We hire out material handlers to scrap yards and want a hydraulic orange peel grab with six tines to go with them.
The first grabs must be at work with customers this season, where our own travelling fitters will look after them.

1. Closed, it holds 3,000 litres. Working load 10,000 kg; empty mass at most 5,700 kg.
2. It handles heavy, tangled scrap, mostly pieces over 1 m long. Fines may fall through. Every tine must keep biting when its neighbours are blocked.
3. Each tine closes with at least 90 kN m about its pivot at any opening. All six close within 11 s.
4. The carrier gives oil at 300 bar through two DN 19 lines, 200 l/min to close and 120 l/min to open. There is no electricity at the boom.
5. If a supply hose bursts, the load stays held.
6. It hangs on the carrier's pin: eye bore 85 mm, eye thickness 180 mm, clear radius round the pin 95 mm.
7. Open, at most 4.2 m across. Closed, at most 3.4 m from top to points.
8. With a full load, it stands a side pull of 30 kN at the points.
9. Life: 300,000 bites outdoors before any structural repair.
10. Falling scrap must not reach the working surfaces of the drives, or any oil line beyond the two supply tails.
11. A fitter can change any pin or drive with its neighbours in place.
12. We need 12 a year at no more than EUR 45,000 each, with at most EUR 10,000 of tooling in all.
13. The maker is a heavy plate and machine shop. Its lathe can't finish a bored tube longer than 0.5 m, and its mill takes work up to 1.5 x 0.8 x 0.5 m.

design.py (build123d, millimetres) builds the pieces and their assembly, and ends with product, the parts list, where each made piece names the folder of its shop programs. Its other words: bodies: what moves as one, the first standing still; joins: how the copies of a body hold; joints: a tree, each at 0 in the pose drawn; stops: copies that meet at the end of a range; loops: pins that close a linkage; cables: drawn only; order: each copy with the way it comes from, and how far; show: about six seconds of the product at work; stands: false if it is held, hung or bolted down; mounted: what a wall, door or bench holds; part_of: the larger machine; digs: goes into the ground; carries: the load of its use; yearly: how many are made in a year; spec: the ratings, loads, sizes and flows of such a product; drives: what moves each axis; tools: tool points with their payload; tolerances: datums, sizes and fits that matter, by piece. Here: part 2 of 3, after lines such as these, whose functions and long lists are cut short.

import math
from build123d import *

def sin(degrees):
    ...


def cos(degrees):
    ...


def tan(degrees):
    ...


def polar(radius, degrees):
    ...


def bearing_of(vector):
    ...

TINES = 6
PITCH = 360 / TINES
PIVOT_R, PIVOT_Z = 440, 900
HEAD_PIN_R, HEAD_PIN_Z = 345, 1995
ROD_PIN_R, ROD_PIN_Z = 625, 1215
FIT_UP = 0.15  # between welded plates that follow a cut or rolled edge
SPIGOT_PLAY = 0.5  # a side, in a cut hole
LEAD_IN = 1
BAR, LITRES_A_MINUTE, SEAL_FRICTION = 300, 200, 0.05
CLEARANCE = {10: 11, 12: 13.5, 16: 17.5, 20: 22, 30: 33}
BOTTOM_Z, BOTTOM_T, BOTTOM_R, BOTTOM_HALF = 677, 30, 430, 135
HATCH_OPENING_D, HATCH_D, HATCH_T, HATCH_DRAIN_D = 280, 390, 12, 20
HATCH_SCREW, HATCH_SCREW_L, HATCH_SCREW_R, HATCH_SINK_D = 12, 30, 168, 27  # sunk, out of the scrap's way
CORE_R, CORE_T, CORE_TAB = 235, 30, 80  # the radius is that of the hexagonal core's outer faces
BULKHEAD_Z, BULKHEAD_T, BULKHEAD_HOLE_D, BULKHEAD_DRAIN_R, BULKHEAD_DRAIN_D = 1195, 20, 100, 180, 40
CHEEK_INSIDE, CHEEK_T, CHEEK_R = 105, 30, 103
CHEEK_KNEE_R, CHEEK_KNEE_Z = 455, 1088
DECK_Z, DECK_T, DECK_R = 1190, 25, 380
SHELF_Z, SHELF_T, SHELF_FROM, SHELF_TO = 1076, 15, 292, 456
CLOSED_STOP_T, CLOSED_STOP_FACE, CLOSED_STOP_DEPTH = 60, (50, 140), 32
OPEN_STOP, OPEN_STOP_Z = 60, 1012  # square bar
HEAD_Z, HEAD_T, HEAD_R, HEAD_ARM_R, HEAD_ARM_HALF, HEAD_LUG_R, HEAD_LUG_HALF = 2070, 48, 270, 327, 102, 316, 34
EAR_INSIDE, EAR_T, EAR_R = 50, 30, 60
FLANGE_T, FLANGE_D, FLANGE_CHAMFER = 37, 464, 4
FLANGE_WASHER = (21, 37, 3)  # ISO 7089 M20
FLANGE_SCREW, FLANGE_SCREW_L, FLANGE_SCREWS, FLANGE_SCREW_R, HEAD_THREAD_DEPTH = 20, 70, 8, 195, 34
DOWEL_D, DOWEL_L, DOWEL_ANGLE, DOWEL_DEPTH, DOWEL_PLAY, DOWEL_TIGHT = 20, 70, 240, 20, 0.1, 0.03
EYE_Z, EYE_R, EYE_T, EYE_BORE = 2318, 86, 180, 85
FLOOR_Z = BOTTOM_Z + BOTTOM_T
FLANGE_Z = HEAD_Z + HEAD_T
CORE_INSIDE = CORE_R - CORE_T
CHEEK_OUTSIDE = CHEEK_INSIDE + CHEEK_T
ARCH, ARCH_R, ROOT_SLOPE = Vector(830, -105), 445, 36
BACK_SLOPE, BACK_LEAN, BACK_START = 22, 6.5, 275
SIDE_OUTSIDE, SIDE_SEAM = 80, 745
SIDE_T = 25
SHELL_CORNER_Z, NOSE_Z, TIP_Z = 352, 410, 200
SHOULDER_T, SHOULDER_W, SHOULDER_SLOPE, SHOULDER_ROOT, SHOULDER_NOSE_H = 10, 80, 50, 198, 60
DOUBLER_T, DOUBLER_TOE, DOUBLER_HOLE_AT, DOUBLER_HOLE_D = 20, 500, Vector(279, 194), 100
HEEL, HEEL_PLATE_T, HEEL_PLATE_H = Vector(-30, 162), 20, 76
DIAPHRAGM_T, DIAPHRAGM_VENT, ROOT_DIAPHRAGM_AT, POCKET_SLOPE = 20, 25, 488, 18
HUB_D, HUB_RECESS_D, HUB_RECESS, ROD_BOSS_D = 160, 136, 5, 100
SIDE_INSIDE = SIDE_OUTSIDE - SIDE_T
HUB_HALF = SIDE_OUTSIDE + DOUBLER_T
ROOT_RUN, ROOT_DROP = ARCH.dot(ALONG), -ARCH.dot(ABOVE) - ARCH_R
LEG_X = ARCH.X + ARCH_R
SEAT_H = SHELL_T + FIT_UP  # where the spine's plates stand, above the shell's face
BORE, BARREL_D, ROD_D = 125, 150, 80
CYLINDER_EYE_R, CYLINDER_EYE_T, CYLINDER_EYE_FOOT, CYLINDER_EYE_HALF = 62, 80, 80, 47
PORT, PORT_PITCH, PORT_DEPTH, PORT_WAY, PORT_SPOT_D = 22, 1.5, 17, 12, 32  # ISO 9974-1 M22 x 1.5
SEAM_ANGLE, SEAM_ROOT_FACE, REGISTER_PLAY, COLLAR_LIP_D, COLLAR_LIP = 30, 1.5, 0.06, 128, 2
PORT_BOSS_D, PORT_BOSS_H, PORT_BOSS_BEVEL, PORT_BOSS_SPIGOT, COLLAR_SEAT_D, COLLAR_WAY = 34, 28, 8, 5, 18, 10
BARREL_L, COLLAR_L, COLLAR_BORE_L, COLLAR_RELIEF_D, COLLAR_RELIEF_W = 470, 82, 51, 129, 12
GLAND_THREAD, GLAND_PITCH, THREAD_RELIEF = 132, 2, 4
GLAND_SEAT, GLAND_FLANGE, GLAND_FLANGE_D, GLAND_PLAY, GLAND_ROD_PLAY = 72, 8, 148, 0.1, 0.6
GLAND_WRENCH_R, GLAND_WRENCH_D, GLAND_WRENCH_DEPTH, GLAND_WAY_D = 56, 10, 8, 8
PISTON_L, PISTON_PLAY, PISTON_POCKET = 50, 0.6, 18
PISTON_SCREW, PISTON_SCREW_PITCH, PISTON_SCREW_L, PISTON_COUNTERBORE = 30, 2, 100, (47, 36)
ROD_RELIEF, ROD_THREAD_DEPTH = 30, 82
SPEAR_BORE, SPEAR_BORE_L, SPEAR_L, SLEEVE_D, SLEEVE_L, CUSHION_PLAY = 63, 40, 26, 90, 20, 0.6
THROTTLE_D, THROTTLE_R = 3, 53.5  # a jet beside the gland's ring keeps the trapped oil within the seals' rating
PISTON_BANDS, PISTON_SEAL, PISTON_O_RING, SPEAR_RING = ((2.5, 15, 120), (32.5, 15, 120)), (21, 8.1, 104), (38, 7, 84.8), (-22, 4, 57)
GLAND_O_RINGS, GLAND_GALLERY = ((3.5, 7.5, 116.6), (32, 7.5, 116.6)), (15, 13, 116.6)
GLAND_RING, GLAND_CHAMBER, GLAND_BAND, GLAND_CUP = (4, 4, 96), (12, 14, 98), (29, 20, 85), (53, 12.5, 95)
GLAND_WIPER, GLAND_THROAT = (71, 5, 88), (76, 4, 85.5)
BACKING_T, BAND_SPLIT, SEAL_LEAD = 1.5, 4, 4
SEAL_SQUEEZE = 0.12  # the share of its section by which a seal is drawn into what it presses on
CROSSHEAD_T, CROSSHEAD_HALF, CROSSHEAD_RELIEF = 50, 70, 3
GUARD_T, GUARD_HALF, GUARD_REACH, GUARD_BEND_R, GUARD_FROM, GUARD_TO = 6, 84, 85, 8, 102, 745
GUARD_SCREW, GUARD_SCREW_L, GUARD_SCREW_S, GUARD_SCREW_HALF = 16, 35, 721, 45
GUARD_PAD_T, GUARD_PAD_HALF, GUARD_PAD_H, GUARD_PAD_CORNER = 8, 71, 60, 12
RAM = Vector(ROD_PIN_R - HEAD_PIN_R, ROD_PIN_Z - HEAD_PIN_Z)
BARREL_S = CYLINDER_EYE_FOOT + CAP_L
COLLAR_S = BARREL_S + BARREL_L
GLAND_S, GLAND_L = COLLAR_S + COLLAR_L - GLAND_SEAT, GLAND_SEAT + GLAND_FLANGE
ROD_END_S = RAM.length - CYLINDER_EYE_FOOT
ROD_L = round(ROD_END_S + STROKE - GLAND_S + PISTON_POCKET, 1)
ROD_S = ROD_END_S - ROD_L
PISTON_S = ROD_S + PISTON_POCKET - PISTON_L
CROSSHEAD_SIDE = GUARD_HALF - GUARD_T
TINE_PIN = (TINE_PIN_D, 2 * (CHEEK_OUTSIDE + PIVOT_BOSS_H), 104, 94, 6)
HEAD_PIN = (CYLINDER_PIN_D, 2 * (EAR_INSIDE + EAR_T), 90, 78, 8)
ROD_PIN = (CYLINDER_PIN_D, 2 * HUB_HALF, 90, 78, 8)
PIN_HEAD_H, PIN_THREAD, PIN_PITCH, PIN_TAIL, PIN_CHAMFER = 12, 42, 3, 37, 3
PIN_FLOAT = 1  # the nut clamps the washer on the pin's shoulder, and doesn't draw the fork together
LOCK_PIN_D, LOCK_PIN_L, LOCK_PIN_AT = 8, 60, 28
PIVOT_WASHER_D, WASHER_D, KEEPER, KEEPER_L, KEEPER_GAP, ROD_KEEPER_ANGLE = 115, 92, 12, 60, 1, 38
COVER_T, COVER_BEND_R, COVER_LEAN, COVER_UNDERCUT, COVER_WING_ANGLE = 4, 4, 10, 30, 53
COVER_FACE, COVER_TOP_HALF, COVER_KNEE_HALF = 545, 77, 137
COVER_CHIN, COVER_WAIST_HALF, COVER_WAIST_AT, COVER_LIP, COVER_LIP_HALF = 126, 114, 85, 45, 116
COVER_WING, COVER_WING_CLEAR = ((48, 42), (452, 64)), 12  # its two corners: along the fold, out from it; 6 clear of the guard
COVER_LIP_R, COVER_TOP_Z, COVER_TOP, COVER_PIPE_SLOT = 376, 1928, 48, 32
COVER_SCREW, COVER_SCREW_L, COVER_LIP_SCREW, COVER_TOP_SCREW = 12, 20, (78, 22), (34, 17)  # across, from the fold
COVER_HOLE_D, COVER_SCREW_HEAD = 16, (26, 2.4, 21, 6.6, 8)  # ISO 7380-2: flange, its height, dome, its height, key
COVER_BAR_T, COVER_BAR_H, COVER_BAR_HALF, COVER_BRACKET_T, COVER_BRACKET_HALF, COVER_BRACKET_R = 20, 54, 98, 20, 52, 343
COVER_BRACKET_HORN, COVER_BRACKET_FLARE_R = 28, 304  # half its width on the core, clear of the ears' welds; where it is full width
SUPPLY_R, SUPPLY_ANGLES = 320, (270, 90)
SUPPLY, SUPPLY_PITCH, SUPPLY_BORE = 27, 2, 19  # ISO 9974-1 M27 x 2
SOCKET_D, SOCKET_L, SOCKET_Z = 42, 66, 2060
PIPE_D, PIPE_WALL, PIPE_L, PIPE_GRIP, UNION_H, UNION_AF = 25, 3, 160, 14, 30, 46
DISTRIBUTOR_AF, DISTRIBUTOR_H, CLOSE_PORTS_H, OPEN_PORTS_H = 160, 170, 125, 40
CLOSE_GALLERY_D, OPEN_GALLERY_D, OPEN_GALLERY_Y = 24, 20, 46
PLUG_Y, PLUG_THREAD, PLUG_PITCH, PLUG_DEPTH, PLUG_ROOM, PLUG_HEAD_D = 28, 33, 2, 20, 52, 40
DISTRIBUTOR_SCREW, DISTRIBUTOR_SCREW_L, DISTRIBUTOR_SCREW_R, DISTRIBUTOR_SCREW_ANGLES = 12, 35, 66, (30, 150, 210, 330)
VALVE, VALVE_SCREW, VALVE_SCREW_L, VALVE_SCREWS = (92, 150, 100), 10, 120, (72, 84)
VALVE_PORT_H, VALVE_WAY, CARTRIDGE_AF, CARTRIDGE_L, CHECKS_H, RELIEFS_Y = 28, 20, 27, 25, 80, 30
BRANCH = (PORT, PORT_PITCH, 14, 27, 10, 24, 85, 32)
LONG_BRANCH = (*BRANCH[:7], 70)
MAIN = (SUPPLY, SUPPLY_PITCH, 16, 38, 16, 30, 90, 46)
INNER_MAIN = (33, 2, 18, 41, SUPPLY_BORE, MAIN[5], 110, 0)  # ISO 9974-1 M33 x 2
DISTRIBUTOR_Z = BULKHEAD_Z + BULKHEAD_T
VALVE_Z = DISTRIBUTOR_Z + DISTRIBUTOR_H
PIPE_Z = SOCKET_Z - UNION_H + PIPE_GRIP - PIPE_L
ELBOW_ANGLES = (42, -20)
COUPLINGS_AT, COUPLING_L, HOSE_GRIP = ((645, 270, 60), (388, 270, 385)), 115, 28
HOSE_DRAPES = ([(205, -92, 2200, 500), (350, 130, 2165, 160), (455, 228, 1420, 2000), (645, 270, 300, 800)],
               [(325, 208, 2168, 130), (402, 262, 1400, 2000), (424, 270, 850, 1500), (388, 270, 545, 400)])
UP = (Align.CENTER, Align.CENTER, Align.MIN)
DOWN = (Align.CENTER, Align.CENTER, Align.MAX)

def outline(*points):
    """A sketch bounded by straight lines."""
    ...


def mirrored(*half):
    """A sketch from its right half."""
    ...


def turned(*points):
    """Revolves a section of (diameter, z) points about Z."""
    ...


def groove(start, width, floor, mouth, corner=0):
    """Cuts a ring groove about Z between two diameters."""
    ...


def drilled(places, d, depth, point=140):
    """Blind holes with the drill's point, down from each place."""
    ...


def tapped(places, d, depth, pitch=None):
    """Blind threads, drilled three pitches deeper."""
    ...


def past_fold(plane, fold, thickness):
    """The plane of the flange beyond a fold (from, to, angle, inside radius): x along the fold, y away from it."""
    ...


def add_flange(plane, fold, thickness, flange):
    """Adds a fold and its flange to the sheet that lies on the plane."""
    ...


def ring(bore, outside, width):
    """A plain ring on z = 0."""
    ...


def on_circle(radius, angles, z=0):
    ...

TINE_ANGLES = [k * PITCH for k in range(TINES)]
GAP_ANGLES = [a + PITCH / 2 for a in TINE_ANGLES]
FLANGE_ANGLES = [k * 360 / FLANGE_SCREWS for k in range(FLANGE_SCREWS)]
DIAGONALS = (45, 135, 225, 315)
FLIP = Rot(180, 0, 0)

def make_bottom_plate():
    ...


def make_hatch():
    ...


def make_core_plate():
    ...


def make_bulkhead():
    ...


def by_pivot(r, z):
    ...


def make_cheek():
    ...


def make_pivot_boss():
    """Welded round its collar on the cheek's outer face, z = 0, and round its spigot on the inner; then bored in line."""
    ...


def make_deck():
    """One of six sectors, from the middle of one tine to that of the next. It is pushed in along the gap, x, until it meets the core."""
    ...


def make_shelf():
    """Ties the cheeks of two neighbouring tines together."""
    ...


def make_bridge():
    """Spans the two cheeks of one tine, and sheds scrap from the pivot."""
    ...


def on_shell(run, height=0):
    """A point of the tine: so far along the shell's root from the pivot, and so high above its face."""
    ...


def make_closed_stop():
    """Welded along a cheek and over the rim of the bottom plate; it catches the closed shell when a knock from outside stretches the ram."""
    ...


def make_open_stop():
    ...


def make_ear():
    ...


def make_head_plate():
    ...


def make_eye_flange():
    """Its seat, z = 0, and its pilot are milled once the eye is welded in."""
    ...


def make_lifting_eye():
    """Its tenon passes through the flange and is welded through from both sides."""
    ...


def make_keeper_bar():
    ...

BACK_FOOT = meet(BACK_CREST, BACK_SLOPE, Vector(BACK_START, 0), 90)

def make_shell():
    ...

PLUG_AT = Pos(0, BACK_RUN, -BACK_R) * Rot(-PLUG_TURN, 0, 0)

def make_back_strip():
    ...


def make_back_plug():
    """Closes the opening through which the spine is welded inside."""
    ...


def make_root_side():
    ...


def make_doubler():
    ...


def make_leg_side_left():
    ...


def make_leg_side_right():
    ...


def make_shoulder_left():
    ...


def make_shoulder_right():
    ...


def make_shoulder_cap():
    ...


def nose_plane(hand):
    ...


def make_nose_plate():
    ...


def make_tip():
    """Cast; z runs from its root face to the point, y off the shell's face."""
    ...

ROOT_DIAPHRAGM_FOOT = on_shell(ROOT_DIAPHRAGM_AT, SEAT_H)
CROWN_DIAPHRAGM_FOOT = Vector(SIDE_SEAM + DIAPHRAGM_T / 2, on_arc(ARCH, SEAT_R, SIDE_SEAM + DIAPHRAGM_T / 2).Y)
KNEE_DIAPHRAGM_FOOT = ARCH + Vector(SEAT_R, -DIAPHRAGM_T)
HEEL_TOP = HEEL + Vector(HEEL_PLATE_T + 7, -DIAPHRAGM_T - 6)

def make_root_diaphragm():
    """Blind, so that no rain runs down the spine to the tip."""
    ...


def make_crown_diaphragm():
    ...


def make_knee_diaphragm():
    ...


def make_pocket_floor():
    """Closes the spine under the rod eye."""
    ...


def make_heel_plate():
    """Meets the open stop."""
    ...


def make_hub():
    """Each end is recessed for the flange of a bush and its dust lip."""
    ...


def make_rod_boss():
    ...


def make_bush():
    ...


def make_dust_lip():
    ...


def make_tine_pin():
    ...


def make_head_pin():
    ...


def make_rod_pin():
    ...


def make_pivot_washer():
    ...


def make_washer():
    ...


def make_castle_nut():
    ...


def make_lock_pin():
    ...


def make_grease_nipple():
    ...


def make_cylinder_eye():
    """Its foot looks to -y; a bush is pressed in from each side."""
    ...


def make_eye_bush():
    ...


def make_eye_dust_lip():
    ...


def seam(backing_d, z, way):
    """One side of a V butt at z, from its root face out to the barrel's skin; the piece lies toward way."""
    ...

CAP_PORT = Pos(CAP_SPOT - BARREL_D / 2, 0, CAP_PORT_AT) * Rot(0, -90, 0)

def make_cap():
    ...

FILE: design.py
def make_barrel():
    with BuildPart() as part:
        turned((BORE, 0), *seam(BORE, 0, 1), *reversed(seam(COLLAR_LIP_D, BARREL_L, -1)), (COLLAR_LIP_D, BARREL_L), (COLLAR_LIP_D, BARREL_L - COLLAR_LIP), (BORE, BARREL_L - COLLAR_LIP))
    return part.part


PORT_BOSS_FOOT = [(COLLAR_SEAT_D - SPIGOT_PLAY, -PORT_BOSS_SPIGOT), (COLLAR_SEAT_D - SPIGOT_PLAY, 0), (PORT_BOSS_D, PORT_BOSS_BEVEL)]


def make_port_boss():
    with BuildPart() as part:
        turned((0, -PORT_BOSS_SPIGOT), *PORT_BOSS_FOOT, (PORT_BOSS_D, PORT_BOSS_H - LEAD_IN), (PORT_BOSS_D - 2 * LEAD_IN, PORT_BOSS_H), (0, PORT_BOSS_H))
        tapped([Pos(0, 0, PORT_BOSS_H)], PORT, PORT_DEPTH, PORT_PITCH)
        Hole(COLLAR_WAY / 2)
    return part.part


GLAND_WAYS_AT = GLAND_GALLERY[0] + GLAND_GALLERY[1] / 2
COLLAR_PORT_AT = COLLAR_L - GLAND_SEAT + GLAND_WAYS_AT
COLLAR_PORT = Pos(-BARREL_D / 2, 0, COLLAR_PORT_AT) * Rot(0, -90, 0)
COLLAR_OUTSIDE = [(COLLAR_LIP_D - REGISTER_PLAY, -COLLAR_LIP), (COLLAR_LIP_D - REGISTER_PLAY, 0), *seam(COLLAR_LIP_D, 0, 1)]
COLLAR_RUN_OUT = (COLLAR_BORE_L + SEAL_LEAD, THREAD_RELIEF, GLAND_THREAD + 0.4)
COLLAR_LEAD_IN = [(BORE + 2 * SEAL_LEAD * tan(30), COLLAR_BORE_L + SEAL_LEAD), (BORE, COLLAR_BORE_L)]
RELIEF_RAMP = (COLLAR_RELIEF_D - BORE) / 2 / tan(30)
COLLAR_RELIEF = [(d, COLLAR_PORT_AT + hand * (COLLAR_RELIEF_W / 2 + ramp))
                 for d, hand, ramp in ((BORE, 1, RELIEF_RAMP), (COLLAR_RELIEF_D, 1, 0), (COLLAR_RELIEF_D, -1, 0), (BORE, -1, RELIEF_RAMP))]


def make_collar():
    """The seals pass clear of its thread, and over a ramped relief at its port. It is welded on, as the lathe is too short for the whole barrel"""
    with BuildPart() as part:
        turned((BORE, -COLLAR_LIP), *COLLAR_OUTSIDE, (BARREL_D, COLLAR_L), (GLAND_THREAD + 2 * LEAD_IN, COLLAR_L), (GLAND_THREAD, COLLAR_L - LEAD_IN),
               (GLAND_THREAD, COLLAR_RUN_OUT[0]), *COLLAR_LEAD_IN, *COLLAR_RELIEF)
        groove(*COLLAR_RUN_OUT, BORE)
        with Locations(COLLAR_PORT):
            CounterBoreHole(COLLAR_WAY / 2, COLLAR_SEAT_D / 2, PORT_BOSS_SPIGOT, (BARREL_D - BORE) / 2)
    return part.part


GLAND_D, GLAND_BORE, SLEEVE_BORE = BORE - GLAND_PLAY, ROD_D + GLAND_ROD_PLAY, SLEEVE_D + CUSHION_PLAY
GLAND_THREAD_FROM, GLAND_RUN_OUT = COLLAR_RUN_OUT[0] + THREAD_RELIEF + GLAND_SEAT - COLLAR_L, (GLAND_SEAT - THREAD_RELIEF, THREAD_RELIEF, GLAND_THREAD - 3)
GLAND_PROFILE = [(GLAND_D - 2 * LEAD_IN, 0), (GLAND_D, LEAD_IN), (GLAND_D, GLAND_THREAD_FROM - 2.5), (GLAND_THREAD, GLAND_THREAD_FROM + 1), (GLAND_THREAD, GLAND_SEAT),
                 (GLAND_FLANGE_D, GLAND_SEAT), (GLAND_FLANGE_D, GLAND_L - LEAD_IN), (GLAND_FLANGE_D - 2 * LEAD_IN, GLAND_L)]
GLAND_INSIDE = [(SLEEVE_BORE + 2 * LEAD_IN, 0), (SLEEVE_BORE, LEAD_IN), (SLEEVE_BORE, sum(GLAND_CHAMBER[:2])), (GLAND_BORE, sum(GLAND_CHAMBER[:2]))]
GLAND_WAYS = [Rot(0, 0, a) * Pos(GLAND_GALLERY[2] / 2, 0, GLAND_WAYS_AT) * Rot(0, 90, 0) for a in DIAGONALS]
GLAND_WAY_L = (GLAND_GALLERY[2] - SLEEVE_BORE) / 2
THROTTLE_AT = Pos(polar(THROTTLE_R, DIAGONALS[0])) * FLIP


def make_gland():
    """Screwed home with thread lock; its nose is the stop that the piston lands on. The rod side's oil comes through its gallery and chamber."""
    with BuildPart() as part:
        turned(*reversed(GLAND_INSIDE), *GLAND_PROFILE, (GLAND_BORE, GLAND_L))
        for seat in (*GLAND_O_RINGS, GLAND_GALLERY, GLAND_RUN_OUT):
            groove(*seat, GLAND_THREAD + 1)
        for seat in (GLAND_RING, GLAND_CHAMBER, GLAND_BAND, GLAND_CUP, GLAND_WIPER, GLAND_THROAT):
            groove(*seat, ROD_D)
        drilled(GLAND_WAYS, GLAND_WAY_D, GLAND_WAY_L)
        drilled([THROTTLE_AT], THROTTLE_D, GLAND_WAYS_AT)
        drilled(on_circle(GLAND_WRENCH_R, DIAGONALS, GLAND_L), GLAND_WRENCH_D, GLAND_WRENCH_DEPTH)
    return part.part


PISTON_D, PISTON_SEAT, SPEAR_D = BORE - PISTON_PLAY, ROD_D + 0.1, SPEAR_BORE - CUSHION_PLAY
PISTON_END, PISTON_FLOOR = PISTON_L + SLEEVE_L, PISTON_L - PISTON_POCKET
PISTON_CROWN = [(SPEAR_D - 2 * LEAD_IN, -SPEAR_L), (SPEAR_D, LEAD_IN - SPEAR_L), (SPEAR_D, 0), (PISTON_D - 2 * LEAD_IN, 0), (PISTON_D, LEAD_IN)]
PISTON_SKIRT = [(SLEEVE_D - 2 * LEAD_IN, PISTON_END), (SLEEVE_D, PISTON_END - SEAL_LEAD), (SLEEVE_D, PISTON_L), (PISTON_D - 2 * LEAD_IN, PISTON_L), (PISTON_D, PISTON_L - LEAD_IN)]
PISTON_INSIDE = [(PISTON_SEAT + 2 * LEAD_IN, PISTON_END), (PISTON_SEAT, PISTON_END - LEAD_IN), (PISTON_SEAT, PISTON_FLOOR)]


def make_piston():
    """Its crown is z = 0. It is centred on the rod's end and held by one long screw, whose head lies in the spear."""
    with BuildPart() as part:
        turned((0, -SPEAR_L), *PISTON_CROWN, *reversed(PISTON_SKIRT), *PISTON_INSIDE, (0, PISTON_FLOOR))
        for seat in (*PISTON_BANDS, PISTON_SEAL, SPEAR_RING):
            groove(*seat, BORE)
        groove(*PISTON_O_RING, ROD_D)
        with Locations(Pos(0, 0, -SPEAR_L) * FLIP):
            CounterBoreHole(CLEARANCE[PISTON_SCREW] / 2, PISTON_COUNTERBORE[0] / 2, PISTON_COUNTERBORE[1], SPEAR_L + PISTON_L)
    return part.part


def make_rod():
    """Its far end is friction welded to the eye's foot over the whole section; burn-off and flash are not drawn"""
    with BuildPart() as part:
        turned((0, 0), (ROD_D - 2 * SEAL_LEAD * tan(30), 0), (ROD_D, SEAL_LEAD), (ROD_D, ROD_L), (0, ROD_L))
        for d, depth in ((PISTON_SCREW + 1, ROD_RELIEF), (PISTON_SCREW, ROD_THREAD_DEPTH), (PISTON_SCREW - PISTON_SCREW_PITCH, ROD_THREAD_DEPTH + 3 * PISTON_SCREW_PITCH)):
            Cylinder(d / 2, depth, align=UP, mode=Mode.SUBTRACT)
    return part.part


CROSSHEAD_S, CROSSHEAD_THREAD_DEPTH = ROD_END_S - CROSSHEAD_T, 25


def guard_screw_places(side):
    """On planes so far to each side of the cylinder's axis, looking outward."""
    return [Pos(x, hand * side, GUARD_SCREW_S) * Rot(-90 * hand, 0, 0) for hand in (1, -1) for x in (-GUARD_SCREW_HALF, GUARD_SCREW_HALF)]


def make_crosshead():
    """Slides over the rod and is welded round the eye's foot alone, so that no bead faces the wiper. It carries the guard."""
    with BuildPart() as part:
        Box(2 * CROSSHEAD_HALF, 2 * CROSSHEAD_SIDE, CROSSHEAD_T, align=UP)
        with Locations((0, 0, CROSSHEAD_T)):
            CounterSinkHole(ROD_D / 2 + FIT_UP, ROD_D / 2 + FIT_UP + CROSSHEAD_RELIEF, CROSSHEAD_T, 90)
        tapped([Pos(0, 0, -CROSSHEAD_S) * place for place in guard_screw_places(CROSSHEAD_SIDE)], GUARD_SCREW, CROSSHEAD_THREAD_DEPTH)
    return part.part


def seal_in(seat, rubs_on, squeeze=SEAL_SQUEEZE):
    """A ring that fills its groove and reaches the face that it runs on."""
    return ring(*sorted((seat[2], rubs_on + squeeze * (rubs_on - seat[2]))), seat[1] - 0.2)


def make_piston_seal():
    return seal_in(PISTON_SEAL, BORE)


def guide_band(seat, rubs_on):
    """Split, so that it springs into its groove."""
    with BuildPart() as part:
        add(seal_in(seat, rubs_on, squeeze=0))
        with Locations((0, rubs_on / 2, 0)):
            Box(BAND_SPLIT, 20, 3 * seat[1], mode=Mode.SUBTRACT)
    return part.part


def make_piston_band():
    return guide_band(PISTON_BANDS[0], BORE - 0.08)


def make_rod_band():
    return guide_band(GLAND_BAND, ROD_D + 0.08)


def make_spear_ring():
    return guide_band(SPEAR_RING, SPEAR_BORE - 0.08)


def make_sleeve_ring():
    return guide_band(GLAND_RING, SLEEVE_D + 0.08)


def make_rod_cup():
    """Open toward the oil, which lies on -z."""
    with BuildPart() as part:
        add(seal_in(GLAND_CUP, ROD_D))
        groove(0, 6, ROD_D + 5, GLAND_CUP[2] - 5)
    return part.part


def make_wiper():
    """Its lip reaches out through the gland's throat."""
    width, lip = GLAND_WIPER[1] - 0.2, ROD_D - SEAL_SQUEEZE * (GLAND_WIPER[2] - ROD_D)
    with BuildPart() as part:
        turned((lip, 0), (GLAND_WIPER[2], 0), (GLAND_WIPER[2], width), (GLAND_THROAT[2] - 0.5, width), (ROD_D + 2, width + GLAND_THROAT[1]), (lip, width + GLAND_THROAT[1]))
    return part.part


def make_backing_ring():
    """Its slanted split is not drawn"""
    return ring(GLAND_O_RINGS[0][2], BORE - 0.04, BACKING_T)


def make_piston_backing_ring():
    """Its slanted split is not drawn"""
    return ring(ROD_D + 0.04, PISTON_O_RING[2], BACKING_T)


def o_ring(bore, cord):
    with BuildPart() as part:
        Torus((bore + cord) / 2, cord / 2)
    return part.part


GUARD_L, GUARD_WEB = GUARD_TO - GUARD_FROM, GUARD_HALF - GUARD_T - GUARD_BEND_R
GUARD_LEG = 2 * GUARD_REACH - GUARD_T - GUARD_BEND_R
GUARD_FOLDS = [((GUARD_WEB, GUARD_L), (GUARD_WEB, 0), -90, GUARD_BEND_R), ((-GUARD_WEB, 0), (-GUARD_WEB, GUARD_L), -90, GUARD_BEND_R)]


def guard_web():
    return mirrored((GUARD_WEB, 0), (GUARD_WEB, GUARD_L))


def guard_leg(fold):
    along = abs(GUARD_SCREW_S - GUARD_FROM - fold[0][1])
    with BuildSketch() as sketch:
        Rectangle(GUARD_L, GUARD_LEG, align=Align.MIN)
        with Locations(*[(along, GUARD_LEG - GUARD_REACH + x) for x in (-GUARD_SCREW_HALF, GUARD_SCREW_HALF)]):
            Circle(CLEARANCE[GUARD_SCREW] / 2, mode=Mode.SUBTRACT)
    return sketch.sketch


def make_guard():
    """Travels with the rod and shields it; y runs down the cylinder."""
    with BuildPart() as part:
        extrude(guard_web(), GUARD_T)
        for fold in GUARD_FOLDS:
            add_flange(Plane.XY, fold, GUARD_T, guard_leg(fold))
    return part.part


def make_guard_end():
    """Closes the guard's two outer corners above, as near to the barrel as its sides; x looks outward."""
    with BuildPart() as part:
        with BuildSketch() as sketch:
            Rectangle(GUARD_REACH, 2 * GUARD_HALF, align=(Align.MIN, Align.CENTER))
            fillet(sketch.vertices().group_by(Axis.X)[-1], GUARD_T + GUARD_BEND_R)
            Circle(GUARD_HALF - GUARD_T, mode=Mode.SUBTRACT)
        extrude(amount=GUARD_T)
    return part.part


def make_guard_pad():
    low = GUARD_SCREW_S - GUARD_TO
    high, c = low + GUARD_PAD_H, GUARD_PAD_CORNER
    with BuildPart() as part:
        extrude(mirrored((GUARD_PAD_HALF, low), (GUARD_PAD_HALF, high - c), (GUARD_PAD_HALF - c, high)), GUARD_PAD_T)
        with Locations((-GUARD_SCREW_HALF, 0), (GUARD_SCREW_HALF, 0)):
            Hole(CLEARANCE[GUARD_SCREW] / 2)
    return part.part


# ================================================================ cover (its face lies on XY, y upward from the knee)
COVER_TOP_FOLD = ((-COVER_TOP_HALF, COVER_FACE), (COVER_TOP_HALF, COVER_FACE), COVER_LEAN - 90, COVER_BEND_R)
COVER_KNEE_FOLD = ((COVER_KNEE_HALF, 0), (-COVER_KNEE_HALF, 0), -COVER_LEAN - COVER_UNDERCUT, COVER_BEND_R)
COVER_LIP_FOLD = ((COVER_KNEE_HALF - COVER_LIP_HALF, COVER_CHIN), (COVER_KNEE_HALF + COVER_LIP_HALF, COVER_CHIN), COVER_UNDERCUT, COVER_BEND_R)
COVER_EDGE = Vector(COVER_KNEE_HALF - COVER_TOP_HALF, -COVER_FACE)
COVER_WING_L = COVER_EDGE.length - 2 * COVER_WING_CLEAR


def wing_fold(hand):
    high = Vector(COVER_TOP_HALF, COVER_FACE) + COVER_EDGE.normalized() * COVER_WING_CLEAR
    ends = [(hand * p.X, p.Y) for p in (high, high + COVER_EDGE.normalized() * COVER_WING_L)]
    return *ends[::hand], COVER_WING_ANGLE, COVER_BEND_R


def cover_face():
    return mirrored((COVER_KNEE_HALF, 0), (COVER_TOP_HALF, COVER_FACE))


def cover_wing(hand):
    return outline(*[(x if hand > 0 else COVER_WING_L - x, y) for x, y in ((0, 0), (COVER_WING_L, 0), *reversed(COVER_WING))])


def cover_top():
    with BuildSketch() as sketch:
        add(mirrored((COVER_TOP_HALF, 0), (COVER_TOP_HALF - 26, COVER_TOP)))
        with Locations(*[(hand * COVER_TOP_SCREW[0], COVER_TOP_SCREW[1]) for hand in (-1, 1)]):
            Circle(COVER_HOLE_D / 2, mode=Mode.SUBTRACT)
        with Locations((0, COVER_TOP)):
            SlotOverall(2 * (COVER_TOP - 2 * COVER_T), COVER_PIPE_SLOT, rotation=90, mode=Mode.SUBTRACT)
    return Pos(COVER_TOP_HALF, 0) * sketch.sketch


def cover_chin():
    return Pos(COVER_KNEE_HALF, 0) * mirrored((COVER_KNEE_HALF, 0), (COVER_WAIST_HALF, COVER_WAIST_AT), (COVER_LIP_HALF, COVER_CHIN))


def cover_lip():
    with BuildSketch() as sketch:
        Rectangle(2 * COVER_LIP_HALF, COVER_LIP, align=(Align.CENTER, Align.MIN))
        fillet(sketch.vertices().group_by(Axis.Y)[-1], 8)
        with Locations(*[(hand * COVER_LIP_SCREW[0], COVER_LIP_SCREW[1]) for hand in (-1, 1)]):
            Circle(COVER_HOLE_D / 2, mode=Mode.SUBTRACT)
    return Pos(COVER_LIP_HALF, 0) * sketch.sketch


def make_cover():
    with BuildPart() as part:
        extrude(cover_face(), COVER_T)
        add_flange(Plane.XY, COVER_TOP_FOLD, COVER_T, cover_top())
        chin = add_flange(Plane.XY, COVER_KNEE_FOLD, COVER_T, cover_chin())
        add_flange(chin, COVER_LIP_FOLD, COVER_T, cover_lip())
        for hand in (1, -1):
            add_flange(Plane.XY, wing_fold(hand), COVER_T, cover_wing(hand))
    return part.part


def cover_seats(face):
    """The middle of the top flange's fold and of the lip's, for a cover whose face lies on that plane."""
    top = past_fold(face, COVER_TOP_FOLD, COVER_T).location * Pos(COVER_TOP_HALF, 0, 0)
    lip = past_fold(past_fold(face, COVER_KNEE_FOLD, COVER_T), COVER_LIP_FOLD, COVER_T).location * Pos(COVER_LIP_HALF, 0, 0)
    return top, lip


COVER_TILT = Plane((0, 0, 0), x_dir=(0, 1, 0), z_dir=(cos(COVER_LEAN), 0, sin(COVER_LEAN)))
COVER_AT = Pos(COVER_LIP_R - cover_seats(COVER_TILT)[1].position.X, 0, COVER_TOP_Z - cover_seats(COVER_TILT)[0].position.Z) * COVER_TILT.location
COVER_SCREWS_AT = [seat * Pos(hand * x, y, COVER_T) for seat, (x, y) in zip(cover_seats(Plane(COVER_AT)), (COVER_TOP_SCREW, COVER_LIP_SCREW)) for hand in (-1, 1)]
BRACKET_HOLES = [(at.position.X - SUPPLY_R, at.position.Y) for at in COVER_SCREWS_AT[:2]]
BAR_HOLES = [(at.position.Y, at.position.Z - DECK_Z - DECK_T) for at in COVER_SCREWS_AT[2:]]


def make_cover_bracket():
    """Forks over a corner of the core; a supply pipe can pass its slot."""
    corner, front = (CORE_R + FIT_UP) / cos(PITCH / 2) - SUPPLY_R, COVER_BRACKET_R - SUPPLY_R
    horn = corner - COVER_BRACKET_HORN * tan(PITCH / 2)
    half = [(horn, COVER_BRACKET_HORN), (COVER_BRACKET_FLARE_R - SUPPLY_R, COVER_BRACKET_HALF), (front, COVER_BRACKET_HALF)]
    with BuildPart() as part:
        with BuildSketch():
            add(outline((corner, 0), *[(x, -y) for x, y in half], *reversed(half)))
            with Locations((front, 0)):
                SlotOverall(2 * front + COVER_PIPE_SLOT, COVER_PIPE_SLOT, mode=Mode.SUBTRACT)
            with Locations(*BRACKET_HOLES):
                Circle(COVER_SCREW / 2, mode=Mode.SUBTRACT)
        extrude(amount=COVER_BRACKET_T)
    return part.part


def make_cover_bar():
    with BuildPart() as part:
        extrude(mirrored((COVER_BAR_HALF, 0), (COVER_BAR_HALF, COVER_BAR_H)), COVER_BAR_T)
        with Locations(*BAR_HOLES):
            Hole(COVER_SCREW / 2)
    return part.part


# ================================================================ hydraulics
def distributor_ports(height):
    return [Rot(0, 0, a) * Pos(DISTRIBUTOR_AF / 2, 0, height) * Rot(0, 90, 0) for a in TINE_ANGLES]


VALVE_SCREWS_AT = [(i * VALVE_SCREWS[0] / 2, j * VALVE_SCREWS[1] / 2) for i in (-1, 1) for j in (-1, 1)]
BLOCK_THREAD_DEPTH = 24
# drilled ways: (diameter, depth from the top); and (height of six ports, depth of their ways)
CLOSE_GALLERY, OPEN_GALLERY = (CLOSE_GALLERY_D, DISTRIBUTOR_H - CLOSE_PORTS_H + PORT_WAY), (OPEN_GALLERY_D, DISTRIBUTOR_H - OPEN_PORTS_H + 5)
PORT_LEVELS = (CLOSE_PORTS_H, DISTRIBUTOR_AF / 2 - 7), (OPEN_PORTS_H, DISTRIBUTOR_AF / 2 + 1)


def make_distributor():
    """The middle gallery feeds the six upper ports (close), the off-centre one the six lower ports (open). The ports seal on its milled flats."""
    with BuildPart() as part:
        with BuildSketch():
            RegularPolygon(DISTRIBUTOR_AF / 2, TINES, major_radius=False, rotation=PITCH / 2)
        extrude(amount=DISTRIBUTOR_H)
        drilled([Pos(0, 0, DISTRIBUTOR_H)], *CLOSE_GALLERY)
        drilled([Pos(0, OPEN_GALLERY_Y, DISTRIBUTOR_H)], *OPEN_GALLERY)
        with Locations(Pos(0, PLUG_Y, 0)):
            Cylinder((PLUG_THREAD - PLUG_PITCH) / 2, PLUG_ROOM, align=UP, mode=Mode.SUBTRACT)
            Cylinder(PLUG_THREAD / 2, PLUG_DEPTH, align=UP, mode=Mode.SUBTRACT)
        for height, way in PORT_LEVELS:
            tapped(distributor_ports(height), PORT, PORT_DEPTH, PORT_PITCH)
            drilled(distributor_ports(height), PORT_WAY, way)
        tapped([Pos(x, y, DISTRIBUTOR_H) for x, y in VALVE_SCREWS_AT], VALVE_SCREW, BLOCK_THREAD_DEPTH)
        tapped([place * FLIP for place in on_circle(DISTRIBUTOR_SCREW_R, DISTRIBUTOR_SCREW_ANGLES)], DISTRIBUTOR_SCREW, BLOCK_THREAD_DEPTH)
    return part.part


VALVE_PORTS = [Rot(0, 0, a) * Pos(VALVE[1] / 2, 0, VALVE_PORT_H) * Rot(0, 90, 0) for a in SUPPLY_ANGLES]


def make_holding_valve():
    """Flanged on two O-rings. A check cartridge over each port faces a hand hole; the two reliefs stand on top."""
    with BuildPart() as part:
        Box(*VALVE, align=UP)
        for port, hand in zip(VALVE_PORTS, (-1, 1)):
            add_hexagon(Plane(Pos(0, 0, CHECKS_H - VALVE_PORT_H) * port), CARTRIDGE_AF, CARTRIDGE_L)
            add_hexagon(Plane((0, hand * RELIEFS_Y, VALVE[2])), CARTRIDGE_AF, CARTRIDGE_L)
        with Locations(*VALVE_SCREWS_AT):
            Hole(CLEARANCE[VALVE_SCREW] / 2)
        for port, y in zip(VALVE_PORTS, (0, OPEN_GALLERY_Y)):
            with Locations(port):
                Hole(INNER_MAIN[0] / 2, INNER_MAIN[2] + 1)
                Hole(VALVE_WAY / 2 + 1, VALVE[1] / 2 - y + VALVE_WAY / 2 + 1)
            with Locations((0, y, 0)):
                Cylinder(VALVE_WAY / 2, VALVE_PORT_H, align=UP, mode=Mode.SUBTRACT)
    return part.part


def make_socket():
    with BuildPart() as part:
        add(ring(SUPPLY, SOCKET_D, SOCKET_L))
        chamfer(part.edges().filter_by(GeomType.CIRCLE).group_by(SortBy.RADIUS)[-1], LEAD_IN)
    return part.part


def make_pipe():
    return ring(PIPE_D - 2 * PIPE_WALL, PIPE_D, PIPE_L)


def add_hexagon(plane, across, length):
    with BuildSketch(plane) as sketch:
        RegularPolygon(across / 2, 6, major_radius=False)
    extrude(sketch.sketch, length)


def add_hose_end(plane, size, length):
    """Swivel nut and crimped ferrule, outward from the plane."""
    add_hexagon(plane, size[3], 0.4 * length)
    with Locations(plane):
        Cylinder(size[5] / 2 + 2, length, align=UP)


def straight_fitting(size):
    thread, _, stud, across, bore, _, length, _ = size
    with BuildPart() as part:
        Cylinder(thread / 2, stud, align=DOWN)
        add_hexagon(Plane.XY, across, 8)
        Cylinder(thread / 2, 11, align=UP)
        add_hose_end(Plane.XY.offset(11), size, length - 11)
        Hole(bore / 2)
    return part.part


def elbow_fitting(size):
    """The hose leaves along +x."""
    thread, _, stud, across, bore, _, length, high = size
    outlet = Plane.YZ.shift_origin((0, 0, high))
    with BuildPart() as part:
        Cylinder(thread / 2, stud, align=DOWN)
        add_hexagon(Plane.XY, across, high - across / 2 - 4)
        Box(thread, thread, high + thread / 2, align=UP)
        add_hose_end(outlet.offset(thread / 2), size, length - thread / 2)
        with Locations((0, 0, high)):
            Cylinder(bore / 2, high + stud, align=DOWN, mode=Mode.SUBTRACT)
        with Locations(outlet.offset(-bore / 2 - 1)):
            Cylinder(bore / 2 + 0.5, 2 * length, align=UP, mode=Mode.SUBTRACT)
    return part.part


def make_pipe_stud():
    """ISO 8434-1 25S stud coupling; the pipe enters from +z."""
    with BuildPart() as part:
        Cylinder(SUPPLY / 2, MAIN[2], align=DOWN)
        add_hexagon(Plane.XY, UNION_AF, UNION_H)
        Hole(MAIN[4] / 2)
        with Locations((0, 0, UNION_H)):
            Hole(PIPE_D / 2, PIPE_GRIP)
    return part.part


def make_pipe_union():
    """ISO 8434-1 25S union with a hose end on +z; the pipe's end stands on z = 0."""
    with BuildPart() as part:
        add_hexagon(Plane.XY.offset(-PIPE_GRIP), UNION_AF, PIPE_GRIP + 6)
        add_hose_end(Plane.XY.offset(6), INNER_MAIN, INNER_MAIN[6] - 6)
        Hole(INNER_MAIN[4] / 2)
        Cylinder(PIPE_D / 2, PIPE_GRIP, align=DOWN, mode=Mode.SUBTRACT)
    return part.part


def make_coupling():
    """The free end of a supply hose, which comes from +z."""
    with BuildPart() as part:
        add_hexagon(Plane.XY, 46, 24)
        Cylinder(15, 34, align=UP)
        add_hose_end(Plane.XY.offset(34), MAIN, COUPLING_L - 34)
        Hole(MAIN[4] / 2)
        with Locations((0, 0, COUPLING_L)):
            Hole(MAIN[5] / 2, HOSE_GRIP)
    return part.part


def elbow_end(size):
    return Pos(size[6], 0, size[7]) * Rot(0, 90, 0)


def make_supply_elbow():
    with BuildPart() as part:
        add(elbow_fitting(MAIN))
        with Locations(elbow_end(MAIN)):
            Hole(MAIN[5] / 2, HOSE_GRIP)
    return part.part


HEAD_ELBOWS_AT = [at * Rot(0, 0, a) for at, a in zip(on_circle(SUPPLY_R, SUPPLY_ANGLES, SOCKET_Z + SOCKET_L), ELBOW_ANGLES)]


def supply_hose(line):
    """Crimped into its elbow and its coupling."""
    start = Plane(HEAD_ELBOWS_AT[line] * elbow_end(MAIN)).offset(-HOSE_GRIP)
    end, corners = Vector(COUPLINGS_AT[line]) + Vector(0, 0, COUPLING_L - HOSE_GRIP), [(*start.offset(2 * HOSE_GRIP).origin, 200), *HOSE_DRAPES[line]]
    with BuildPart() as part:
        with BuildLine() as path:
            FilletPolyline(start.origin, *[corner[:3] for corner in corners], end, radius=[corner[3] for corner in corners])
        with BuildSketch(start):
            Circle(MAIN[5] / 2)
            Circle(SUPPLY_BORE / 2, mode=Mode.SUBTRACT)
        sweep(path=path.wire())
    return part.part


def make_front_hose():
    return supply_hose(0)


def make_rear_hose():
    return supply_hose(1)


def make_gallery_plug():
    with BuildPart() as part:
        Cylinder(PLUG_THREAD / 2, 16, align=DOWN)
        Cylinder(PLUG_HEAD_D / 2, 6, align=UP)
        with BuildSketch(Plane.XY.offset(6)):
            RegularPolygon(8.5, 6, major_radius=False)
        extrude(amount=-10, mode=Mode.SUBTRACT)
    return part.part


# ================================================================ screws
def sink_hexagon(top, key, depth):
    with BuildSketch(Plane.XY.offset(top)) as sketch:
        RegularPolygon(key / 2, 6, major_radius=False)
    extrude(sketch.sketch, -depth, mode=Mode.SUBTRACT)


def make_guard_bolt():
    with BuildPart() as part:
        add_hexagon(Plane.XY, 24, 10)  # ISO 4017 M16
        Cylinder(GUARD_SCREW / 2, GUARD_SCREW_L, align=DOWN)
    return part.part


def make_hatch_screw():
    head = 2.24 * HATCH_SCREW  # ISO 10642
    with BuildPart() as part:
        turned((0, 0), (head, 0), (HATCH_SCREW, (HATCH_SCREW - head) / 2), (HATCH_SCREW, -HATCH_SCREW_L), (0, -HATCH_SCREW_L))
        sink_hexagon(0, 8, 4.5)
    return part.part


def make_cover_screw():
    flange, rim, dome, high, key = COVER_SCREW_HEAD
    with BuildPart() as part:
        with BuildSketch(Plane.XZ):
            with BuildLine():
                Polyline((COVER_SCREW / 2, high), (0, high), (0, -COVER_SCREW_L), (COVER_SCREW / 2, -COVER_SCREW_L), (COVER_SCREW / 2, 0), (flange / 2, 0), (flange / 2, rim), (dome / 2, rim))
                RadiusArc((dome / 2, rim), (COVER_SCREW / 2, high), -COVER_SCREW)
            make_face()
        revolve(axis=Axis.Z)
        sink_hexagon(high, key, 4.2)
    return part.part

def cap_screw(d, length):
    head, key = {10: (16, 8), 12: (18, 10), 20: (30, 17), 30: (45, 22)}[d]
    with BuildPart() as part:
        Cylinder(head / 2, d, align=UP)
        Cylinder(d / 2, length, align=DOWN)
        sink_hexagon(d, key, 0.55 * d)
    return part.part


def make_dowel():
    with BuildPart() as part:
        Cylinder(DOWEL_D / 2, DOWEL_L, align=UP)
        chamfer(part.edges().filter_by(GeomType.CIRCLE), 2)
    return part.part


# ================================================================ places
def upright(r, z):
    """x outward, y upward, z across the tine toward its right."""
    return Plane((r, 0, z), x_dir=(1, 0, 0), z_dir=(0, -1, 0)).location


def across(point, angle):
    """In the tine: x across it, y along that angle from the point, z to the left of y."""
    return Plane(point, x_dir=(0, 0, 1), z_dir=polar(1, angle + 90)).location


def pair(inside, thickness):
    """Two plates, right and left."""
    return [Pos(0, 0, inside), Pos(0, 0, -inside - thickness)]


def facing(offset):
    """Two round pieces, right and left, that look away from the middle."""
    return [Pos(0, 0, offset), FLIP * Pos(0, 0, offset)]


def pin_place(axis, pin, angle):
    """The head lies on the left; x points at a flat."""
    return axis * Rot(0, 0, angle) * FLIP * Pos(0, 0, pin[1] / 2)


def each_tine(*places):
    return [Rot(0, 0, a) * place for a in TINE_ANGLES for place in places]


def each_gap(*places):
    return [Rot(0, 0, a) * place for a in GAP_ANGLES for place in places]


TINE, HEAD_AXIS, ROD_AXIS = upright(PIVOT_R, PIVOT_Z), upright(HEAD_PIN_R, HEAD_PIN_Z), upright(ROD_PIN_R, ROD_PIN_Z)
RAM_ANGLE = bearing_of(RAM)
CYLINDER = Plane((HEAD_PIN_R, 0, HEAD_PIN_Z), x_dir=(-RAM.Y, 0, RAM.X), z_dir=(RAM.X, 0, RAM.Y)).location
EYES = [HEAD_AXIS * Rot(0, 0, RAM_ANGLE + 90), ROD_AXIS * Rot(0, 0, RAM_ANGLE - 90)]
# The rod pin's grease holes lie on the side that the ram's push bends in compression.
PINS = [(pin_place(TINE, TINE_PIN, 0), TINE_PIN), (pin_place(HEAD_AXIS, HEAD_PIN, 0), HEAD_PIN), (pin_place(ROD_AXIS, ROD_PIN, ROD_KEEPER_ANGLE + 180), ROD_PIN)]
WASHERS_AT = [at * Pos(0, 0, -pin[1] - PIN_FLOAT) * FLIP for at, pin in PINS]
NUTS_AT = [at * Pos(0, 0, pin[4]) for at, (_, pin) in zip(WASHERS_AT, PINS)]
KEEPERS_AT = [PINS[k][0] * Pos(side * (PINS[k][1][3] / 2 + KEEPER_GAP + KEEPER / 2), 0, 0) for k, side in ((0, -1), (1, -1), (2, -1), (2, 1))]
BRIDGE_SLOPE = bearing_of(Vector(DECK_R - CHEEK_KNEE_R, DECK_Z - CHEEK_KNEE_Z))
BACK_AT = TINE * across(BACK_FOOT + polar(FIT_UP, BACK_SLOPE + 90), BACK_SLOPE)
CAP_AT, BARREL_AT, COLLAR_AT, GLAND_AT, PISTON_AT = (CYLINDER * Pos(0, 0, s) for s in (CYLINDER_EYE_FOOT, BARREL_S, COLLAR_S, GLAND_S, PISTON_S))
CYLINDER_PORTS = [CAP_AT * CAP_PORT, COLLAR_AT * COLLAR_PORT * Pos(0, 0, PORT_BOSS_H) * Rot(0, 0, 180)]
BUSHES_AT = [TINE * at for at in facing(HUB_HALF - HUB_RECESS)]
EYE_BUSHES_AT = [eye * at for eye in EYES for at in facing(CYLINDER_EYE_T / 2)]
FLANGE_WASHERS_AT = on_circle(FLANGE_SCREW_R, FLANGE_ANGLES, FLANGE_Z + FLANGE_T)
DISTRIBUTOR_AT, VALVE_AT = Pos(0, 0, DISTRIBUTOR_Z), Pos(0, 0, VALVE_Z)
OUTLETS = [DISTRIBUTOR_AT * distributor_ports(height)[0] * Rot(0, 0, 180) for height, _ in PORT_LEVELS]
SUPPLIES = on_circle(SUPPLY_R, SUPPLY_ANGLES)
SHOULDER_CAP_FOOT = on_shell(ROOT_RUN - SHOULDER_ROOT, SEAT_H)
SHOULDER_CAPS_AT = [TINE * across(SHOULDER_CAP_FOOT, ROOT_SLOPE + 90) * at for at in (Pos(SIDE_OUTSIDE, 0, 0), Pos(-SIDE_OUTSIDE, 0, SHOULDER_T) * Rot(0, 180, 0))]

if __name__ == "__main__":
    def copies(piece, places):
        return [place * piece for place in places]

    assembly = Compound(children=[
        Pos(0, 0, BOTTOM_Z) * make_bottom_plate(),  # Bottom plate-1
        Pos(0, 0, BOTTOM_Z - HATCH_T) * make_hatch(),  # Hatch-1
        *copies(make_hatch_screw(), [at * FLIP for at in on_circle(HATCH_SCREW_R, GAP_ANGLES, BOTTOM_Z - HATCH_T)]),  # Hatch screw, thread lock
        *copies(make_core_plate(), each_tine(Plane.YZ.shift_origin((0, 0, FLOOR_Z)).offset(CORE_INSIDE).location)),  # Core plate
        Pos(0, 0, BULKHEAD_Z) * make_bulkhead(),  # Bulkhead-1
        *copies(make_cheek(), each_tine(*[TINE * at for at in pair(CHEEK_INSIDE, CHEEK_T)])),  # Cheek
        *copies(make_pivot_boss(), each_tine(*[TINE * at for at in facing(CHEEK_OUTSIDE)])),  # Pivot boss
        *copies(make_deck(), each_gap(Pos(0, 0, DECK_Z))),  # Deck
        *copies(make_shelf(), each_gap(Pos(SHELF_FROM, 0, SHELF_Z) * Rot(0, 0, -90))),  # Shelf
        *copies(make_bridge(), each_tine(TINE * across(by_pivot(CHEEK_KNEE_R, CHEEK_KNEE_Z) + polar(4, BRIDGE_SLOPE), BRIDGE_SLOPE))),  # Bridge
        *copies(make_closed_stop(), each_tine(*[TINE * at for at in pair(CHEEK_INSIDE - FIT_UP - CLOSED_STOP_T, CLOSED_STOP_T)])),  # Closed stop
        *copies(make_open_stop(), each_tine(upright(PIVOT_R + HEEL.X - OPEN_STOP / 2, OPEN_STOP_Z + OPEN_STOP / 2))),  # Open stop
        *copies(make_ear(), each_tine(*[HEAD_AXIS * at for at in pair(EAR_INSIDE, EAR_T)])),  # Ear
        Pos(0, 0, HEAD_Z) * make_head_plate(),  # Head plate-1
        Pos(0, 0, FLANGE_Z) * make_eye_flange(),  # Eye flange-1
        upright(0, EYE_Z) * Pos(0, 0, -EYE_T / 2) * make_lifting_eye(),  # Lifting eye-1
        *copies(ring(*FLANGE_WASHER), FLANGE_WASHERS_AT),  # Flange washer
        *copies(cap_screw(FLANGE_SCREW, FLANGE_SCREW_L), [at * Pos(0, 0, FLANGE_WASHER[2]) for at in FLANGE_WASHERS_AT]),  # Flange screw, thread lock
        *copies(make_dowel(), on_circle(FLANGE_SCREW_R, [DOWEL_ANGLE], HEAD_Z + HEAD_T - DOWEL_DEPTH)),  # Dowel
        *copies(make_keeper_bar(), each_tine(*KEEPERS_AT)),  # Keeper bar
        *copies(make_cover_bar(), each_gap(Plane.YZ.shift_origin((0, 0, DECK_Z + DECK_T)).offset(COVER_LIP_R - COVER_BAR_T).location)),  # Cover bar
        *copies(make_cover_bracket(), each_gap(Pos(SUPPLY_R, 0, COVER_TOP_Z - COVER_BRACKET_T))),  # Cover bracket
        *copies(make_cover(), each_gap(COVER_AT)),  # Cover
        *copies(make_cover_screw(), each_gap(*COVER_SCREWS_AT)),  # Cover screw, thread lock
        *copies(make_shell(), each_tine(TINE * across(on_shell(0), ROOT_SLOPE))),  # Shell
        *copies(make_root_side(), each_tine(*[TINE * at for at in pair(SIDE_INSIDE, SIDE_T)])),  # Root side
        *copies(make_leg_side_right(), each_tine(TINE * pair(SIDE_INSIDE, SIDE_T)[0])),  # Right leg side
        *copies(make_leg_side_left(), each_tine(TINE * pair(SIDE_INSIDE, SIDE_T)[1])),  # Left leg side
        *copies(make_doubler(), each_tine(*[TINE * at for at in pair(SIDE_OUTSIDE, DOUBLER_T)])),  # Doubler
        *copies(make_back_strip(), each_tine(BACK_AT)),  # Back strip
        *copies(make_back_plug(), each_tine(BACK_AT * PLUG_AT)),  # Back plug
        *copies(make_shoulder_right(), each_tine(TINE)),  # Right shoulder
        *copies(make_shoulder_left(), each_tine(TINE)),  # Left shoulder
        *copies(make_shoulder_cap(), each_tine(*SHOULDER_CAPS_AT)),  # Shoulder cap
        *copies(make_nose_plate(), each_tine(TINE * nose_plane(1).location * Pos(0, 0, -SHOULDER_T), TINE * nose_plane(-1).location)),  # Nose plate
        *copies(make_tip(), each_tine(Plane((PIVOT_R + LEG_X, 0, TIP_Z), x_dir=(0, 1, 0), z_dir=(0, 0, -1)).location)),  # Tip
        *copies(make_root_diaphragm(), each_tine(TINE * across(ROOT_DIAPHRAGM_FOOT, ROOT_SLOPE + 90))),  # Root diaphragm
        *copies(make_crown_diaphragm(), each_tine(TINE * across(CROWN_DIAPHRAGM_FOOT, 90))),  # Crown diaphragm
        *copies(make_knee_diaphragm(), each_tine(TINE * across(KNEE_DIAPHRAGM_FOOT, 0))),  # Knee diaphragm
        *copies(make_pocket_floor(), each_tine(TINE * across(HEEL_TOP, POCKET_SLOPE))),  # Pocket floor
        *copies(make_heel_plate(), each_tine(TINE * across(HEEL, -90))),  # Heel plate
        *copies(make_hub(), each_tine(TINE * Pos(0, 0, -HUB_HALF))),  # Hub
        *copies(make_rod_boss(), each_tine(*[ROD_AXIS * at for at in facing(EAR_INSIDE)])),  # Rod boss
        *copies(make_bush(), each_tine(*BUSHES_AT)),  # Bush
        *copies(make_dust_lip(), each_tine(*BUSHES_AT)),  # Dust lip
        *copies(make_tine_pin(), each_tine(PINS[0][0])),  # Tine pin
        *copies(make_head_pin(), each_tine(PINS[1][0])),  # Head pin
        *copies(make_rod_pin(), each_tine(PINS[2][0])),  # Rod pin
        *copies(make_pivot_washer(), each_tine(WASHERS_AT[0])),  # Pivot washer
        *copies(make_washer(), each_tine(*WASHERS_AT[1:])),  # Washer
        *copies(make_castle_nut(), each_tine(*NUTS_AT)),  # Castle nut
        *copies(make_lock_pin(), each_tine(*[at * Pos(-LOCK_PIN_L / 2, 0, LOCK_PIN_AT) * Rot(0, 90, 0) for at in NUTS_AT])),  # Lock pin
        *copies(make_grease_nipple(), each_tine(*[at * Pos(0, 0, PIN_HEAD_H) for at, _ in PINS])),  # Grease nipple
        *copies(make_cylinder_eye(), each_tine(*[at * Pos(0, 0, -CYLINDER_EYE_T / 2) for at in EYES])),  # Cylinder eye
        *copies(make_eye_bush(), each_tine(*EYE_BUSHES_AT)),  # Eye bush
        *copies(make_eye_dust_lip(), each_tine(*EYE_BUSHES_AT)),  # Eye dust lip
        *copies(make_cap(), each_tine(CAP_AT)),  # Cylinder cap
        *copies(make_barrel(), each_tine(BARREL_AT)),  # Cylinder barrel
        *copies(make_port_boss(), each_tine(COLLAR_AT * COLLAR_PORT)),  # Port boss
        *copies(make_collar(), each_tine(COLLAR_AT)),  # Collar
        *copies(make_gland(), each_tine(GLAND_AT)),  # Gland
        *copies(make_rod_band(), each_tine(GLAND_AT * Pos(0, 0, GLAND_BAND[0] + 0.1))),  # Rod guide band
        *copies(make_rod_cup(), each_tine(GLAND_AT * Pos(0, 0, GLAND_CUP[0] + 0.1))),  # Rod seal
        *copies(make_wiper(), each_tine(GLAND_AT * Pos(0, 0, GLAND_WIPER[0] + 0.1))),  # Wiper
        *copies(make_sleeve_ring(), each_tine(GLAND_AT * Pos(0, 0, GLAND_RING[0] + 0.1))),  # Gland cushion ring
        *copies(o_ring(116, 5), each_tine(*[GLAND_AT * Pos(0, 0, start + (width - BACKING_T) / 2) for start, width, _ in GLAND_O_RINGS])),  # Gland O-ring
        *copies(make_backing_ring(), each_tine(*[GLAND_AT * Pos(0, 0, start + width - BACKING_T) for start, width, _ in GLAND_O_RINGS])),  # Backing ring
        *copies(make_piston(), each_tine(PISTON_AT)),  # Piston
        *copies(make_piston_seal(), each_tine(PISTON_AT * Pos(0, 0, PISTON_SEAL[0] + 0.1))),  # Piston seal
        *copies(make_piston_band(), each_tine(*[PISTON_AT * Pos(0, 0, band[0] + 0.1) for band in PISTON_BANDS])),  # Piston guide band
        *copies(o_ring(79, 3), each_tine(PISTON_AT * Pos(0, 0, PISTON_O_RING[0] + PISTON_O_RING[1] / 2))),  # Piston O-ring
        *copies(make_piston_backing_ring(), each_tine(*[PISTON_AT * Pos(0, 0, PISTON_O_RING[0] + z) for z in (0, PISTON_O_RING[1] - BACKING_T)])),  # Piston backing ring
        *copies(make_spear_ring(), each_tine(PISTON_AT * Pos(0, 0, SPEAR_RING[0] + 0.1))),  # Piston cushion ring
        *copies(cap_screw(PISTON_SCREW, PISTON_SCREW_L), each_tine(PISTON_AT * Pos(0, 0, PISTON_COUNTERBORE[1] - SPEAR_L) * FLIP)),  # Piston screw, thread lock
        *copies(make_rod(), each_tine(CYLINDER * Pos(0, 0, ROD_S))),  # Piston rod
        *copies(make_crosshead(), each_tine(CYLINDER * Pos(0, 0, CROSSHEAD_S))),  # Crosshead
        *copies(make_guard(), each_tine(CYLINDER * Plane.YZ.shift_origin((0, 0, GUARD_FROM)).offset(GUARD_REACH - GUARD_T).location)),  # Guard
        *copies(make_guard_end(), each_tine(CYLINDER * Pos(0, 0, GUARD_FROM - GUARD_T))),  # Guard end
        *copies(make_guard_pad(), each_tine(*[CYLINDER * Plane((0, hand * GUARD_HALF, GUARD_SCREW_S), x_dir=(hand, 0, 0), z_dir=(0, hand, 0)).location for hand in (1, -1)])),  # Guard pad
        *copies(make_guard_bolt(), each_tine(*[CYLINDER * at for at in guard_screw_places(GUARD_HALF + GUARD_PAD_T)])),  # Guard bolt, thread lock
        *copies(straight_fitting(BRANCH), each_tine(CYLINDER_PORTS[0])),  # Cylinder fitting
        *copies(elbow_fitting(BRANCH), each_tine(CYLINDER_PORTS[1])),  # Cylinder elbow
        DISTRIBUTOR_AT * make_distributor(),  # Distributor-1
        DISTRIBUTOR_AT * Pos(0, PLUG_Y, 0) * FLIP * make_gallery_plug(),  # Gallery plug-1
        *copies(cap_screw(DISTRIBUTOR_SCREW, DISTRIBUTOR_SCREW_L), [at * FLIP for at in on_circle(DISTRIBUTOR_SCREW_R, DISTRIBUTOR_SCREW_ANGLES, BULKHEAD_Z)]),  # Distributor screw, thread lock
        *copies(elbow_fitting(BRANCH), each_tine(OUTLETS[0])),  # Outlet elbow
        *copies(elbow_fitting(LONG_BRANCH), each_tine(OUTLETS[1])),  # Long outlet elbow
        VALVE_AT * make_holding_valve(),  # Holding valve-1
        *copies(cap_screw(VALVE_SCREW, VALVE_SCREW_L), [VALVE_AT * Pos(x, y, VALVE[2]) for x, y in VALVE_SCREWS_AT]),  # Valve screw, thread lock
        *copies(straight_fitting(INNER_MAIN), [VALVE_AT * at for at in VALVE_PORTS]),  # Valve fitting
        *copies(make_socket(), [at * Pos(0, 0, SOCKET_Z) for at in SUPPLIES]),  # Socket
        *copies(make_supply_elbow(), HEAD_ELBOWS_AT),  # Supply elbow
        *copies(make_pipe_stud(), [at * Pos(0, 0, SOCKET_Z) * FLIP for at in SUPPLIES]),  # Pipe stud
        *copies(make_pipe(), [at * Pos(0, 0, PIPE_Z) for at in SUPPLIES]),  # Pipe
        *copies(make_pipe_union(), [at * Pos(0, 0, PIPE_Z) * FLIP for at in SUPPLIES]),  # Pipe union
        make_front_hose(),  # Front hose-1
        make_rear_hose(),  # Rear hose-1
        *copies(make_coupling(), [Pos(at) for at in COUPLINGS_AT]),  # Hose coupling
    ])


# ================================================================ product
S355, S235, WEAR = "structural steel S355", "mild steel S235", "wear steel 450 HB"
BLACK, ORANGE = "#16171a paint", "#f4501e paint"
PUSH = BAR / 10 * math.pi / 4 * BORE**2
